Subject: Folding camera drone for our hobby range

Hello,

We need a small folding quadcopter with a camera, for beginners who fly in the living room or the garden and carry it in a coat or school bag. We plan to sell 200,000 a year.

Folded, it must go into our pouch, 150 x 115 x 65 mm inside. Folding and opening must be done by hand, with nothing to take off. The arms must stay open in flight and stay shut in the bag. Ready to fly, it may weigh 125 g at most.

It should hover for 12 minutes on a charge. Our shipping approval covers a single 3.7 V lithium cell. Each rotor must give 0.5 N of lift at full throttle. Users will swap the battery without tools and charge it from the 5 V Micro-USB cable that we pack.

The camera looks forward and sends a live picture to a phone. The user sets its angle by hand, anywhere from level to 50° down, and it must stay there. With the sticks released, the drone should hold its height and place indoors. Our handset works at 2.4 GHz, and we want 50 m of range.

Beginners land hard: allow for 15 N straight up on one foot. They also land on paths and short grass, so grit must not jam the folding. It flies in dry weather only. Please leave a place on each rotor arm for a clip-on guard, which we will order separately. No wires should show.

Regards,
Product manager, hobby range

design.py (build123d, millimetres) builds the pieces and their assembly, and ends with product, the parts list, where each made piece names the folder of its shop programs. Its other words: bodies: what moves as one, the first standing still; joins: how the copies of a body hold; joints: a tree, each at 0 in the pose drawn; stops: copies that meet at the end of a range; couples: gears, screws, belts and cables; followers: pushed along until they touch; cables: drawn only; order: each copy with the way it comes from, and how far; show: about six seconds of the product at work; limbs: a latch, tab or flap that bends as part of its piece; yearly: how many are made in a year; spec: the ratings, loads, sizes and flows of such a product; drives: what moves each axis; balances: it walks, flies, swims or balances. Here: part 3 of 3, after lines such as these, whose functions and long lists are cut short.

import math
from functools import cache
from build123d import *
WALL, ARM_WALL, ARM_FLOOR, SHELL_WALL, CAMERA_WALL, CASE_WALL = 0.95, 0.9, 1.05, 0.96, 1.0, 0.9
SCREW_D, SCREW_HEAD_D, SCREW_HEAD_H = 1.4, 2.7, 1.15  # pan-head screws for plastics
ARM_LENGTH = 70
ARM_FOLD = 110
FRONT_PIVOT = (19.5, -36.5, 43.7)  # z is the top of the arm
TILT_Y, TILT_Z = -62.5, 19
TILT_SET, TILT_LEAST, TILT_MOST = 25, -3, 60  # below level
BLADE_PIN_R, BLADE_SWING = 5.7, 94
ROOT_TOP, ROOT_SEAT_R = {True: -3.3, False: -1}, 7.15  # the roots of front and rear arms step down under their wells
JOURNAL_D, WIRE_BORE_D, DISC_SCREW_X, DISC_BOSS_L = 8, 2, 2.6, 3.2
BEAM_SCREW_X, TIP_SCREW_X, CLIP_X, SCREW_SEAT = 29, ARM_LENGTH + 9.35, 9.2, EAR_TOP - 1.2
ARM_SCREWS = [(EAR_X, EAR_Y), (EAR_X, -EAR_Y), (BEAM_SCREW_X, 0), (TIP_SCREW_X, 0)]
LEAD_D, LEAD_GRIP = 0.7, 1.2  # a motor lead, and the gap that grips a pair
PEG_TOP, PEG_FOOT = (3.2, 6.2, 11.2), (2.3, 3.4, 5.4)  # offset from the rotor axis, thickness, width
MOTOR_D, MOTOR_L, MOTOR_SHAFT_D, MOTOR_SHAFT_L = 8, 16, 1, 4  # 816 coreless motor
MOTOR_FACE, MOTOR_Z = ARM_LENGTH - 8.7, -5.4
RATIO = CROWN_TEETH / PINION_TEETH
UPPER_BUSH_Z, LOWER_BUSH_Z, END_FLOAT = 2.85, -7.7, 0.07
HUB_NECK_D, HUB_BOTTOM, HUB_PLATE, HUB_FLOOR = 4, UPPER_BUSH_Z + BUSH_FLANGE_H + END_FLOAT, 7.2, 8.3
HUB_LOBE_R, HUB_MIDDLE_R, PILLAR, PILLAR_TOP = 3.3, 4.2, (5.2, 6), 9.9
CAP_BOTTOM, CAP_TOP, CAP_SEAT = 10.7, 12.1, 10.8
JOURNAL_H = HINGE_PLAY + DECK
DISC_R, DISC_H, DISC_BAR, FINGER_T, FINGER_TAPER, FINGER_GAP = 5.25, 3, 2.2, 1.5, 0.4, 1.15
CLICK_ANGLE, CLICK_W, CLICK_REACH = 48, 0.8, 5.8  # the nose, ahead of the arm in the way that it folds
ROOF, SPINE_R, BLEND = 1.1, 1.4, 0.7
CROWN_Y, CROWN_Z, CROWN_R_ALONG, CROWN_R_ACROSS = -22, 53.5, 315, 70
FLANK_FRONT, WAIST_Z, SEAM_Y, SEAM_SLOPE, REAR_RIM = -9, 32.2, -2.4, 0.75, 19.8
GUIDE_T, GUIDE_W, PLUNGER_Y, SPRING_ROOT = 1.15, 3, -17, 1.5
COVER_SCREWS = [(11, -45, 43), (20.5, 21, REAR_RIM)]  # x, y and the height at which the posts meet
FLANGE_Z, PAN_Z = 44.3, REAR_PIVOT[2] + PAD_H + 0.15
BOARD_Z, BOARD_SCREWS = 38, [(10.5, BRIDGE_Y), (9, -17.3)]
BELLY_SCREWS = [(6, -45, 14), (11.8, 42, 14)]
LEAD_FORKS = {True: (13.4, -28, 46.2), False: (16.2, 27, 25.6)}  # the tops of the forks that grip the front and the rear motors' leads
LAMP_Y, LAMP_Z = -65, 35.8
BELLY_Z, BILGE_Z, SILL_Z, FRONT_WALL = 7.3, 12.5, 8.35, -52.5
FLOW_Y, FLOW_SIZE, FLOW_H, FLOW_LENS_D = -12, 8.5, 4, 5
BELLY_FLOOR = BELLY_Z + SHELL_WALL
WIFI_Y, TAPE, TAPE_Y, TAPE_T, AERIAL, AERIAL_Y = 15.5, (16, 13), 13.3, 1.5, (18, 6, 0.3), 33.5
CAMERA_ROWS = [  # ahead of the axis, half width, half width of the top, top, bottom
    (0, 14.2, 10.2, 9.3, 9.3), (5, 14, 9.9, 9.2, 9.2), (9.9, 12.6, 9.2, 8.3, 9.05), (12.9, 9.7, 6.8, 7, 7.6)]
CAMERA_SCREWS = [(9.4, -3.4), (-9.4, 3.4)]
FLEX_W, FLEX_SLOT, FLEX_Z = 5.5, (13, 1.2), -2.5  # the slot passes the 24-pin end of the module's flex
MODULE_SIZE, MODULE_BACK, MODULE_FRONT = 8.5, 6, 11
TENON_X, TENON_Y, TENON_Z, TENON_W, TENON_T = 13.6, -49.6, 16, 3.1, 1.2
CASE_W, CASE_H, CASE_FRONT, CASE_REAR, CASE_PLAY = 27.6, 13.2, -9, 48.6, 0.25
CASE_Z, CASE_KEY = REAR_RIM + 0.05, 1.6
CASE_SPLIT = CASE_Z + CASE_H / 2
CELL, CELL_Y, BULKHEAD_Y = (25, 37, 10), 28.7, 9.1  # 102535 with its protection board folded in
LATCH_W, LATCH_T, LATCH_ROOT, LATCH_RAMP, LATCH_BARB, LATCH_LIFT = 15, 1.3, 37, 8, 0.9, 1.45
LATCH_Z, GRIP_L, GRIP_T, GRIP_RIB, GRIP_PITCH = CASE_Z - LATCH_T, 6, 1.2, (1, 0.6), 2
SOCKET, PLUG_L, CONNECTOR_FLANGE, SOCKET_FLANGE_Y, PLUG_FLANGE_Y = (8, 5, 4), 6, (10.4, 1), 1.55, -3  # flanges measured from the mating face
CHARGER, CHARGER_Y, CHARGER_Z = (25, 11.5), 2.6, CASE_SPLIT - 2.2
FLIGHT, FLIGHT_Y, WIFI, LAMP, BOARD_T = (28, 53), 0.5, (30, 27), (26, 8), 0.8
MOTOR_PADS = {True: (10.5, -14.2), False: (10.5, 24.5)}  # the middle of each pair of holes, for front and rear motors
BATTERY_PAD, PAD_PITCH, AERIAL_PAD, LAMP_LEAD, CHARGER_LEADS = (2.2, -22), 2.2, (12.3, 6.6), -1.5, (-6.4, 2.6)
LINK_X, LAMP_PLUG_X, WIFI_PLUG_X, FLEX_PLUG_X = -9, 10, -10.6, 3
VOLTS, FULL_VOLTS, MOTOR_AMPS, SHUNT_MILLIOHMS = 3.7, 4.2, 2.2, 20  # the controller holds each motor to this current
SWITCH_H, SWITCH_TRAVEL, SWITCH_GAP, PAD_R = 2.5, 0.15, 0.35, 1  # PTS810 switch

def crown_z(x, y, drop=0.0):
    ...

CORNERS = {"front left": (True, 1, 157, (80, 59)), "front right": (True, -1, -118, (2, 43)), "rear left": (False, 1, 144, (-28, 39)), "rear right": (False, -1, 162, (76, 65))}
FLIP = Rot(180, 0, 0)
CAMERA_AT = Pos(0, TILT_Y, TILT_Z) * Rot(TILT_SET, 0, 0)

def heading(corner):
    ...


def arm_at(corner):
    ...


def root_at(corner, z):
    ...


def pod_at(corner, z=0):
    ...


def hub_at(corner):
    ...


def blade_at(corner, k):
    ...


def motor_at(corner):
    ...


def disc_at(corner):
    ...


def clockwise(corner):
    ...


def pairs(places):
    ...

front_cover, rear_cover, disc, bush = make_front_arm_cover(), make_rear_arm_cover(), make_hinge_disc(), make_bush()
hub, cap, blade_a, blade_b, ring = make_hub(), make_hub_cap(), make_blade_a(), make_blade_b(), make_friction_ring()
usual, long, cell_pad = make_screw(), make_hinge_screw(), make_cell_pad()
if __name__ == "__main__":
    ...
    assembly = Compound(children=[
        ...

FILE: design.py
        *[pod_at(c, z) * FLIP * bush for c in CORNERS for z in (UPPER_BUSH_Z, LOWER_BUSH_Z)],  # Bush
        *[hub_at(c) * hub for c in CORNERS],  # Hub
        *[hub_at(c) * cap for c in CORNERS],  # Hub cap
        *[blade_at(c, k) * blade_a for c in CORNERS if clockwise(c) for k in (0, 1)],  # Blade A
        *[blade_at(c, k) * blade_b for c in CORNERS if not clockwise(c) for k in (0, 1)],  # Blade B
        *[pod_at(c, CAP_SEAT) * usual for c in CORNERS],  # Hub screw
        *[root_at(c, JOURNAL_H + DISC_H) * Pos(x, 0, 0) * long for c in CORNERS for x in (DISC_SCREW_X, -DISC_SCREW_X)],  # Hinge screw
        *[arm_at(c) * Pos(x, y, SCREW_SEAT) * FLIP * usual for c in CORNERS for x, y in ARM_SCREWS],  # Arm screw
        *[Pos(x, y, z - WALL) * FLIP * usual for x, y, z in pairs(COVER_SCREWS)],  # Cover screw
        *[Pos(x, y, z - WALL) * FLIP * usual for x, y, z in pairs(BELLY_SCREWS)],  # Belly screw
        *[Pos(at) * usual for at in pairs([(x, y, BOARD_Z + BOARD_T) for x, y in BOARD_SCREWS])],  # Board screw
        *[Pos(at) * usual for at in pairs([(TENON_X, TENON_Y, TENON_Z + TENON_T)])],  # Cheek screw
        *[CAMERA_AT * Pos(x, CAMERA_WALL, z) * Rot(-90, 0, 0) * usual for x, z in CAMERA_SCREWS],  # Camera screw
    ])


# ---------------------------------------------------------------- Product
def point(place, x=0, y=0, z=0):
    return [round(v, 3) for v in (place * Pos(x, y, z)).position]


def way(place, x=0, y=0, z=0):
    return [round(b - a, 3) for a, b in zip(point(place), point(place, x, y, z))]


def made(name, material, finish, **more):
    return {name: {"folder": name.lower().replace(" ", "_"), "material": material, "finish": finish, **more}}


def put(copy, *source, travel=20):
    return {"put": copy if isinstance(copy, list) else [copy], **({"from": list(source), "travel": travel} if source else {})}


def stow(corner):
    """Before an arm folds, its hub is turned across it and both blades are laid side by side."""
    front, _, hub_heading, folds = CORNERS[corner]
    across, swing = (hub_heading - heading(corner) + 90) % 360 - 180, 90 if front else -90
    return {f"{corner} rotor": across if clockwise(corner) else -across, f"{corner} blade 1": swing - folds[0], f"{corner} blade 2": -swing - folds[1]}


def copies(name, first, count):
    return [f"{name}-{k}" for k in range(first, first + count)]


BLACK, ORANGE = "#26262a plastic", "#f2601c plastic"
UP, DOWN = (0, 0, 1), (0, 0, -1)
MOTOR = "816 coreless brushed DC motor 3.7 V, 60000 rpm free, 2 A at full throttle, 0.39 ohm, with knurled 1 mm shaft"
CONNECTOR = "flanged two-pole blade battery connector 10 A"
# Hover takes 7100 rpm and 2.3 mN m a rotor, 1 A a motor. Full throttle gives 9500 rpm and lifts 1.8 times the weight on a full cell,
# which sags to 3.7 V; at half charge it gives 8300 rpm and 1.4 times
ROTOR_RPM, MOTOR_RATED, MOTOR_PEAK, GEAR_EFFICIENCY = 9500, 0.0007, 0.0011, 0.85  # torques in N m, at 1.3 and 2 A
THRUST, LANDING = 0.5, 15  # newtons
LATCH_TURN = math.degrees(LATCH_LIFT / (CASE_REAR - LATCH_ROOT))
BUTTON_TURN = math.degrees((SWITCH_GAP + SWITCH_TRAVEL) / (SPRING_ROOT - PLUNGER_Y + 1))
BOARD_TOP, WIFI_PLUG_Z = BOARD_Z + BOARD_T, BELLY_FLOOR + TAPE_T + BOARD_T + 1.4
FLIGHT_FRONT, WIFI_FRONT, WIFI_BACK = FLIGHT_Y - FLIGHT[1] / 2, WIFI_Y - WIFI[1] / 2, WIFI_Y + WIFI[1] / 2

pieces, bodies, joins, joints, stops, couples, limbs, followers, drives, cables, arm_steps, rotor_steps = {}, {"frame": []}, [], [], [], [], [], [], [], [], [], []
for name in ("Chassis", "Top cover", "Belly", "Left cheek", "Right cheek", "Camera front", "Camera back", "Battery base", "Battery lid",
             "Front left arm", "Front right arm",
             "Rear left arm", "Rear right arm", "Front arm cover", "Rear arm cover", "Hub", "Hub cap"):
    pieces |= made(name, "ABS", BLACK)
for name in ("Flight board", "Wifi board", "Lamp board", "Charger board"):
    pieces |= made(name, "FR4", "green")
for name in ("Barometer frame", "Barometer pad", "Board tape", "Cell pad"):
    pieces |= made(name, "foam", "dark grey foam")
pieces |= made("Left accent", "ABS", ORANGE) | made("Right accent", "ABS", ORANGE) | made("Nose band", "PC", ORANGE) | made("Light guide", "PC", "#e8e8ec plastic")
pieces |= made("Blade A", "PP", "#35353b plastic") | made("Blade B", "PP", "#35353b plastic")
pieces |= made("Hinge disc", "acetal (POM)", "white plastic") | made("Crown gear", "acetal (POM)", "white plastic") | made("Pinion", "PA6", "white plastic")
pieces |= made("Rotor shaft", "stainless steel 420", "stainless steel")
pieces |= {name: {"bought": "TAPPING 1.4x4"} for name in ("Hub screw", "Arm screw", "Cover screw", "Belly screw", "Board screw", "Cheek screw", "Camera screw")}
pieces |= {
    "Hinge screw": {"bought": "TAPPING 1.4x8"},
    "Friction ring": {"bought": "ORING 5x1"},
    "Wifi aerial": {"bought": "self-adhesive flexible 2.4 GHz antenna 18 x 6 with MHF3 lead", "material": "copper on polyimide", "finish": "black plastic", "grams": 0.1},
    "Bush": {"bought": "oiled sintered bronze flanged bush 1.5 x 3 x 2.5, knurled outside", "material": "sintered bronze", "finish": "bronze", "grams": 0.1},
    "Motor": {"bought": MOTOR, "material": "steel", "finish": "nickel", "grams": 3.3},
    "Motor rotor": {"bought": MOTOR, "material": "steel", "finish": "steel", "grams": 0.1},
    "Camera module": {"bought": "OV2640 camera module, 720p JPEG, 0.2 W, with 24-pin parallel flex 100 long", "material": "plastic", "finish": "black plastic", "grams": 0.8},
    "Flow sensor": {"bought": "optical flow camera module 3.3 V 0.1 W", "material": "plastic", "finish": "black plastic", "grams": 0.5},
    "Cell": {"bought": "lithium polymer pouch cell 102535, 3.7 V 800 mAh 25C, with protection circuit and thermistor, 37 long in all", "material": "lithium polymer",
             "finish": "aluminium", "grams": 16},
    "Battery plug": {"bought": CONNECTOR + ", plug", "material": "nylon", "finish": "white plastic", "grams": 0.4},
    "Battery socket": {"bought": CONNECTOR + ", socket", "material": "nylon", "finish": "white plastic", "grams": 0.3},
}

for n, (corner, (front, side, _, folds)) in enumerate(CORNERS.items(), 1):
    at, hand = arm_at(corner), 1 if clockwise(corner) else -1
    arm_body, rotor_body, motor_body, fold, spin = (f"{corner} {word}" for word in ("arm", "propeller", "armature", "fold", "rotor"))
    arm_copy, cover_copy = f"{corner.capitalize()} arm-1", f"{'Front' if front else 'Rear'} arm cover-{1 if side > 0 else 2}"
    blades = copies("Blade A" if hand > 0 else "Blade B", 1 if front else 3, 2)
    bushes, arm_screws, hinge_screws = copies("Bush", 2 * n - 1, 2), copies("Arm screw", 4 * n - 3, 4), copies("Hinge screw", 2 * n - 1, 2)
    bodies[arm_body] = [arm_copy, cover_copy, *(f"{name}-{n}" for name in ("Hinge disc", "Motor")), *bushes, *arm_screws, *hinge_screws]
    bodies[rotor_body] = [f"{name}-{n}" for name in ("Rotor shaft", "Crown gear", "Hub", "Hub cap", "Hub screw")]
    bodies[motor_body] = [f"Motor rotor-{n}", f"Pinion-{n}"]
    joins += [[bushes[0], arm_copy, "press"], [bushes[1], cover_copy, "press"], [f"Pinion-{n}", f"Motor rotor-{n}", "press"],
              [f"Crown gear-{n}", f"Rotor shaft-{n}", "press"], [f"Hub-{n}", f"Rotor shaft-{n}", "press"]]

    # The rear arm folds before the front one
    behind = corner.replace("front", "rear")
    first = stow(corner) | (stow(behind) | {f"{behind} fold": ARM_FOLD} if front else {})
    joints += [{"name": fold, "type": "hinge", "on": "frame", "moves": arm_body, "at": point(at, z=ROOT_TOP[front] + 1), "axis": [0, 0, hand], "range": [0, ARM_FOLD],
                "after": first, "lifted": True, "holds_by": [f"{corner} click 1", "Chassis-1"]},
               {"name": spin, "type": "hinge", "on": arm_body, "moves": rotor_body, "at": point(pod_at(corner)), "axis": [0, 0, -hand]},
               {"name": f"{corner} motor", "type": "hinge", "on": arm_body, "moves": motor_body, "at": point(motor_at(corner)), "axis": way(at, x=-hand)}]
    # Folded, a front arm's peg also leans on the rear shoulder; only the stop at the root is listed
    stops += [{"joint": fold, "at": end, "between": [arm_copy, "Chassis-1" if front else "Belly-1"]} for end in (0, ARM_FOLD)]
    couples += [{"follows": f"{corner} motor", "drive": spin, "ratio": RATIO, "between": [f"Pinion-{n}", f"Crown gear-{n}"]}]
    drives += [{"joint": spin, "by": [f"Motor-{n}", f"Motor rotor-{n}"], "rated": MOTOR_RATED * RATIO * GEAR_EFFICIENCY, "peak": MOTOR_PEAK * RATIO * GEAR_EFFICIENCY,
                "speed": ROTOR_RPM * 6, "brake": False}]
    for k, blade in enumerate(blades):
        name, ends = f"{corner} blade {k + 1}", [-BLADE_SWING - folds[k], BLADE_SWING - folds[k]]
        bodies[name] = [blade]
        joints += [{"name": name, "type": "hinge", "on": rotor_body, "moves": name, "at": point(blade_at(corner, k), z=PILLAR_TOP), "axis": list(UP),
                    "range": ends, "holds_by": "load"}]
        stops += [{"joint": name, "at": end, "between": [blade, f"Hub-{n}"]} for end in ends]
        finger, turn = f"{corner} click {k + 1}", 1 - 2 * k
        root_y = DISC_BAR + FINGER_GAP / 2
        root_x = -math.sqrt((DISC_R - FINGER_T / 2) ** 2 - root_y**2)
        low, high = sorted([[-turn * DISC_R, turn * root_y], [turn * DISC_R, turn * CLICK_REACH]])
        limbs += [{"name": finger, "of": f"Hinge disc-{n}", "box": [[*low, -0.1], [*high, DISC_H + 0.1]],
                   "at": point(disc_at(corner), turn * root_x, turn * root_y, DISC_H / 2), "axis": way(disc_at(corner), z=-1), "range": [0, 6]}]
        followers += [{"joint": finger, "between": [finger, "Chassis-1"], "toward": -1}]

    # The motor's pair: along the channel, through the cover's clip, up the journal, and through the chassis' fork to the flight board
    top, low = ROOT_TOP[front] + JOURNAL_H + DISC_H + SCREW_HEAD_H, -8.5 if front else -5.4
    (pad_x, pad_y), (fork_x, fork_y, fork_z), (x, y, z) = MOTOR_PADS[front], LEAD_FORKS[front], point(at, z=top)
    for lead, colour in zip((1, -1), ("red", "blue") if hand > 0 else ("white", "black")):
        back, twin = way(at, x=-1), LEAD_D / 2 * lead
        through = [[arm_body, point(at, MOTOR_FACE - MOTOR_L, 1.8 * lead, MOTOR_Z - 1), back], [arm_body, point(at, BEAM_SCREW_X + 3, 2.9 * lead, -5.5), back],
                   [arm_body, point(at, BEAM_SCREW_X - 4, 2.7 * lead, low), back], [arm_body, point(at, CLIP_X, twin, low), back],
                   [arm_body, point(at, 2.4, twin, low), back],
                   [arm_body, point(at, 0, twin, low + 2.2), list(UP)], [arm_body, point(at, 0, twin, top), list(UP)]]
        if front:
            through += [["frame", [x - side * 3, y + 2 + twin, z + 2.6], [-side, 0.9, 0]], ["frame", [side * (fork_x + twin), fork_y, fork_z - 1.2], [0, 1, -0.1]],
                        ["frame", [side * (pad_x + lead * PAD_PITCH / 2), pad_y - 4, BOARD_TOP + 4.5], [0, 1, -0.2]],
                        ["frame", [side * (pad_x + lead * PAD_PITCH / 2), pad_y, BOARD_TOP], list(DOWN)]]
        else:
            through += [["frame", [x - side * (2.4 - twin), y - 2.6, z + 2.8], [-side * 0.6, -0.8, 0.1]], ["frame", [side * (fork_x + twin), fork_y, fork_z - 1.2], [0, -1, 0.1]],
                        ["frame", [side * 15.6, pad_y + lead * LEAD_D - 1, CASE_SPLIT + 2], list(UP)], ["frame", [side * 15.5, pad_y + lead * LEAD_D, BOARD_TOP], list(UP)],
                        ["frame", [side * (13 + lead * 0.5), pad_y + lead * LEAD_D / 2, BOARD_TOP + 3 - lead * 0.4], [-side, 0, 0]],
                        ["frame", [side * (pad_x + lead * PAD_PITCH / 2), pad_y, BOARD_TOP], list(DOWN)]]
        cables += [{"d": LEAD_D, "finish": f"{colour} plastic", "through": through}]

    arm_steps += [
        {"group": f"{corner} shaft", "steps": [put(f"Rotor shaft-{n}"), put(f"Crown gear-{n}", *DOWN)]},
        {"group": f"{corner} drive", "steps": [put([f"Motor-{n}", f"Motor rotor-{n}"]), put(f"Pinion-{n}", *way(at, x=1), travel=8)]},
        {"group": f"{corner} lid", "steps": [put(cover_copy), put(bushes[1], *UP, travel=8)]},
        # The hub is pressed on while the pod is open, with an anvil under the shaft
        {"group": arm_body, "steps": [put(arm_copy), put(bushes[0], *UP, travel=8), put(f"@{corner} shaft", *DOWN, travel=25), put(f"Hub-{n}", *UP, travel=10),
                                      put(f"@{corner} drive", *DOWN), put(f"@{corner} lid", *DOWN), put(arm_screws, *DOWN, travel=10)]},
        put(f"@{arm_body}", *DOWN, travel=45), put(f"Hinge disc-{n}", *UP, travel=10), put(hinge_screws, *UP, travel=12)]
    rotor_steps += [put(blades, *UP, travel=10), put(f"Hub cap-{n}", *UP, travel=10), put(f"Hub screw-{n}", *UP, travel=10)]

bodies["camera"] = ["Camera front-1", "Camera back-1", "Camera module-1", *copies("Camera screw", 1, 2), *copies("Friction ring", 1, 2)]
bodies["battery"] = ["Battery base-1", "Battery lid-1", "Cell-1", *copies("Cell pad", 1, 2), "Battery socket-1", "Charger board-1"]
joins += [[copy, "Top cover-1", "glue"] for copy in ("Left accent-1", "Right accent-1", "Light guide-1")]
joins += [["Flow sensor-1", "Belly-1", "glue"], ["Board tape-1", "Belly-1", "glue"], ["Wifi board-1", "Board tape-1", "glue"],
          ["Barometer frame-1", "Flight board-1", "glue"], ["Barometer pad-1", "Barometer frame-1", "glue"],
          ["Wifi aerial-1", "Belly-1", "glue"], ["Camera module-1", "Camera front-1", "glue"],
          ["Battery plug-1", "Chassis-1", "glue"], ["Battery lid-1", "Battery base-1", "weld"], ["Cell pad-1", "Cell-1", "glue"], ["Cell pad-2", "Cell-1", "glue"],
          ["Charger board-1", "Battery base-1", "glue"]]
joints += [{"name": "camera tilt", "type": "hinge", "on": "frame", "moves": "camera", "at": [0, TILT_Y, TILT_Z], "axis": [1, 0, 0],
            "range": [TILT_LEAST - TILT_SET, TILT_MOST - TILT_SET], "holds_by": ["Friction ring-1", "Left cheek-1"]},
           {"name": "battery out", "type": "slide", "on": "frame", "moves": "battery", "at": [0, CASE_REAR, CASE_SPLIT], "axis": [0, 1, 0],
            "range": [0, CASE_REAR - CASE_FRONT], "comes_out": True,
            "after": {"latch": LATCH_TURN - 0.5}, "holds_by": ["Battery base-1", "Chassis-1"]}]
stops += [{"joint": "camera tilt", "at": TILT_LEAST - TILT_SET, "between": ["Camera front-1", "Chassis-1"]},
          {"joint": "camera tilt", "at": TILT_MOST - TILT_SET, "between": ["Camera back-1", "Chassis-1"]},
          {"joint": "battery out", "at": 0, "between": ["Battery socket-1", "Battery plug-1"]}]
limbs += [{"name": "latch", "of": "Battery base-1", "box": [[-LATCH_W / 2 - 0.2, LATCH_ROOT, LATCH_Z - 2], [LATCH_W / 2 + 0.2, CASE_REAR + GRIP_L + 1, CASE_Z + 0.5]],
           "at": [0, LATCH_ROOT, LATCH_Z + LATCH_T / 2], "axis": [1, 0, 0], "range": [0, LATCH_TURN]},
          # The cover's tab bends with this spring, and the last 0.15 of the stroke is the switch's own
          {"name": "button", "of": "Light guide-1", "box": [[-GUIDE_W, PLUNGER_Y - GUIDE_W, BOARD_TOP], [GUIDE_W, SPRING_ROOT, CROWN_Z]],
           "at": [0, SPRING_ROOT, crown_z(0, SPRING_ROOT, ROOF + GUIDE_T / 2)], "axis": [1, 0, 0], "range": [0, BUTTON_TURN]}]

# Supply rails
#   VBAT 3.7 V, 9.5 A at most: cell with its protection, socket, plug, 10 A fuse on the flight board; each motor hangs on it through the shared safety switch, its pair of leads,
#     a low-side MOSFET and a shunt. A blocked motor would draw 8.7 A; the controller reads each shunt every millisecond, holds the motor to 2.2 A, and cuts it after 0.3 s at that limit
#   VSYS 3.7 V, 0.8 A: VBAT through the MOSFET that the cover's button latches on; feeds the lamps, the lamp board and, by the link lead, the Wi-Fi board
#   3.0 V, 50 mA: regulator of the flight board; controller, inertial sensor, barometer and receiver
#   3.3 V, 0.5 A: step-up converter and regulator of the Wi-Fi board, from a cell that sags to 2.8 V; its module, the flow sensor (serial lead),
#     and the 2.8 and 1.2 V regulators of the front camera (parallel flex)
#   USB 5 V, 0.3 A: the charger board in the battery, with a pair of leads to the cell
# There is no stop button: the controller cuts the four gates, which pull-down resistors keep off.
# The safety switch, two P-channel MOSFETs of 10 milliohm in parallel, opens by its own timer 50 ms after the control loop's last pulse.
# The link, lamp and sensor leads end in keyed JST SH plugs, which are left off
NORTH, SOUTH, INWARD, BEHIND_LENS = [0, 1, 0], [0, -1, 0], [-1, 0, 0], way(CAMERA_AT, y=1)
CELL_FRONT = CELL_Y - CELL[1] / 2

for lead, colour in ((1, "red"), (-1, "black")):  # plug to flight board, cell to socket, cell to charger
    x, y, charge_x = lead * BATTERY_PAD[0], BATTERY_PAD[1], CHARGER_LEADS[0] + lead * PAD_PITCH / 2
    cables += [{"d": 1.3, "finish": f"{colour} plastic", "through": [["frame", [x, CASE_FRONT - PLUG_L + 1.2, CASE_SPLIT + SOCKET[2] / 2], list(UP)],
                                                                     ["frame", [x, y, BOARD_Z], list(UP)]]},
               {"d": 1.3, "finish": f"{colour} plastic", "through": [["battery", [x, CELL_FRONT, CASE_SPLIT + 2.5], SOUTH],
                                                                     ["battery", [x, CASE_FRONT + SOCKET[1], CASE_SPLIT + 1], SOUTH]]},
               {"d": 0.7, "finish": f"{colour} plastic", "through": [["battery", [charge_x + 1, CELL_FRONT, CASE_SPLIT + 2.5], SOUTH],
                                                                     ["battery", [charge_x, CHARGER_Y + CHARGER_LEADS[1], CHARGER_Z + BOARD_T], list(DOWN)]]}]
for x in (FLEX_W / 2, -FLEX_W / 2):  # both edges of the camera's flex, with its slack loop
    cables += [{"d": 0.3, "finish": "#b5651d plastic", "through": [
        ["camera", point(CAMERA_AT, x, -MODULE_BACK, FLEX_Z), BEHIND_LENS], ["camera", point(CAMERA_AT, x, CAMERA_ROWS[0][3], FLEX_Z), BEHIND_LENS],
        ["frame", [x, -38, 27], NORTH], ["frame", [x + FLEX_PLUG_X / 2, -24, 14.5], [0.1, 1, -0.3]],
        ["frame", [x + FLEX_PLUG_X, FLOW_Y + 5, 13.5], NORTH], ["frame", [x + FLEX_PLUG_X, WIFI_FRONT, WIFI_PLUG_Z - 0.4], NORTH]]}]
for lead, colour in ((1, "red"), (-1, "black")):  # link and flow sensor lead, each core with one signal wire beside it, and the lamp's leads
    link, step = lead * 0.55, lead * 0.4
    cables += [{"d": 1.0, "finish": f"{colour} plastic", "through": [
                   ["frame", [LINK_X + link, FLIGHT_FRONT, BOARD_TOP + 1.4], SOUTH], ["frame", [-4 + link, -33, WAIST_Z], list(DOWN)],
                   ["frame", [-6 + link, -34, 21], list(DOWN)], ["frame", [WIFI_PLUG_X + link, -25, 13.5], NORTH],
                   ["frame", [WIFI_PLUG_X + link, WIFI_FRONT, WIFI_PLUG_Z], NORTH]]},
               {"d": 0.7, "finish": f"{colour} plastic", "through": [
                   ["frame", [-FLOW_SIZE / 2, FLOW_Y + step, BELLY_Z + 4.2], INWARD], ["frame", [-7.5 + step, WIFI_FRONT - 2, PAN_Z - 1.5], NORTH],
                   ["frame", [-6 + step, WIFI_BACK + 2, PAN_Z - 1.8], NORTH], ["frame", [-7.5, WIFI_BACK + 7.5 + step, 13.2], [-1, 0, -0.4]],
                   ["frame", [WIFI_PLUG_X - step, WIFI_BACK, WIFI_PLUG_Z], SOUTH]]},
               {"d": 0.7, "finish": f"{colour} plastic", "through": [
                   ["frame", [LAMP_PLUG_X + step, FLIGHT_FRONT, BOARD_TOP + 1.4], SOUTH], ["frame", [2 + step, -48, 38], [-0.2, -1, 0]],
                   ["frame", [step, LAMP_Y + BOARD_T / 2, LAMP_Z + LAMP[1] / 2 + LAMP_LEAD], SOUTH]]}]
cables += [
    # The receiver's wire aerial, a quarter wave long, and the coaxial lead of the Wi-Fi aerial
    {"d": 0.6, "finish": "white plastic", "through": [["frame", [*AERIAL_PAD, BOARD_TOP], list(UP)], ["frame", [8, AERIAL_PAD[1] - 4, BOARD_TOP + 6], SOUTH],
                                                      ["frame", [4, AERIAL_PAD[1] - 27, BOARD_TOP + 9], SOUTH]]},
    {"d": 0.8, "finish": "grey plastic", "through": [["frame", [-2.5, WIFI_Y + 10.5, WIFI_PLUG_Z - 1.4], list(UP)], ["frame", [-1, WIFI_Y + 13.5, WIFI_PLUG_Z + 2.5], [0.6, 1, 0]],
                                                     ["frame", [2, AERIAL_Y, BELLY_FLOOR + AERIAL[2]], list(DOWN)]]},
]

order = [
    put("Chassis-1"), *arm_steps,
    put(["Battery plug-1", "Lamp board-1"], *UP, travel=25),
    put("Flight board-1", *UP), put([*copies("Board screw", 1, 4), "Barometer frame-1"], *UP, travel=10), put("Barometer pad-1", *UP, travel=10),
    {"group": "camera", "steps": [put("Camera front-1"), put(["Camera module-1", *copies("Friction ring", 1, 2)], *BEHIND_LENS), put("Camera back-1", *BEHIND_LENS),
                                  put(copies("Camera screw", 1, 2), *BEHIND_LENS)]},
    {"group": "belly", "steps": [put("Belly-1"), put(["Flow sensor-1", "Board tape-1", "Wifi aerial-1"], *UP, travel=30), put("Wifi board-1", *UP, travel=30),
                                 put("@camera", *SOUTH, travel=25), put("Left cheek-1", 1, 0, 0), put("Right cheek-1", *INWARD), put(copies("Cheek screw", 1, 2), *UP, travel=25)]},
    put("@belly", *DOWN, travel=40), put(copies("Belly screw", 1, 4), *DOWN, travel=30),
    {"group": "cover", "steps": [put("Top cover-1"), put(["Left accent-1", "Right accent-1"], *UP, travel=8), put("Light guide-1", *DOWN, travel=35),
                                 {"put": ["Nose band-1"], "path": [[0, 3.5, 0], [0, 0, -15]]}]},
    put("@cover", *UP, travel=40), put(copies("Cover screw", 1, 4), *DOWN, travel=45),
    *rotor_steps,
    {"group": "padded cell", "steps": [put("Cell-1"), put("Cell pad-1", *DOWN), put("Cell pad-2", *UP)]},
    {"group": "battery", "steps": [put("Battery base-1"), put(["Charger board-1", "Battery socket-1"], *UP), put("@padded cell", *UP), put("Battery lid-1", *UP)]},
    put("@battery", *NORTH, travel=70),
]

straight = {f"{corner} blade {k + 1}": -CORNERS[corner][3][k] for corner in CORNERS for k in (0, 1)}
stowed = {name: value for corner in CORNERS for name, value in stow(corner).items()}
folded = lambda front, angle: {f"{corner} fold": angle for corner in CORNERS if CORNERS[corner][0] == front}
spun = lambda turns: {f"{corner} rotor": stowed[f"{corner} rotor"] + 360 * turns for corner in CORNERS}

# Rated loads: full throttle on every hub, and a hard landing on one peg
loads = [{"on": f"Hub-{n}", "newtons": THRUST, "way": list(UP), "at": point(pod_at(corner, HUB_FLOOR))} for n, corner in enumerate(CORNERS, 1)]
loads += [{"on": "Front arm cover-1", "newtons": LANDING, "way": list(UP), "at": point(arm_at("front left"), ARM_LENGTH + PEG_FOOT[0], 0, -FRONT_PIVOT[2])}]

product = {
    "name": "Folding camera quadcopter",
    "yearly": 200000,
    "balances": True,
    "pieces": pieces, "bodies": bodies, "joins": joins, "joints": joints, "stops": stops, "couples": couples,
    "limbs": limbs, "followers": followers, "drives": drives, "cables": cables, "order": order,
    "show": [{"move": stowed, "seconds": 0.5}, {"move": folded(False, ARM_FOLD), "seconds": 0.55}, {"move": folded(True, ARM_FOLD), "seconds": 0.55},
             {"move": folded(True, 0), "seconds": 0.55}, {"move": folded(False, 0), "seconds": 0.55},
             {"move": straight | {"camera tilt": -TILT_SET}, "seconds": 0.5}, {"move": {"button": BUTTON_TURN / 2}, "seconds": 0.2},
             {"move": {"button": 0}, "light": True, "seconds": 0.2},
             {"move": spun(8) | {"camera tilt": TILT_MOST - TILT_SET}, "seconds": 2.6, "steady": True}],
    "spec": {"grams": 113, "volts": VOLTS, "watts": 13, "run_hours": 0.2, "loads": loads},
}
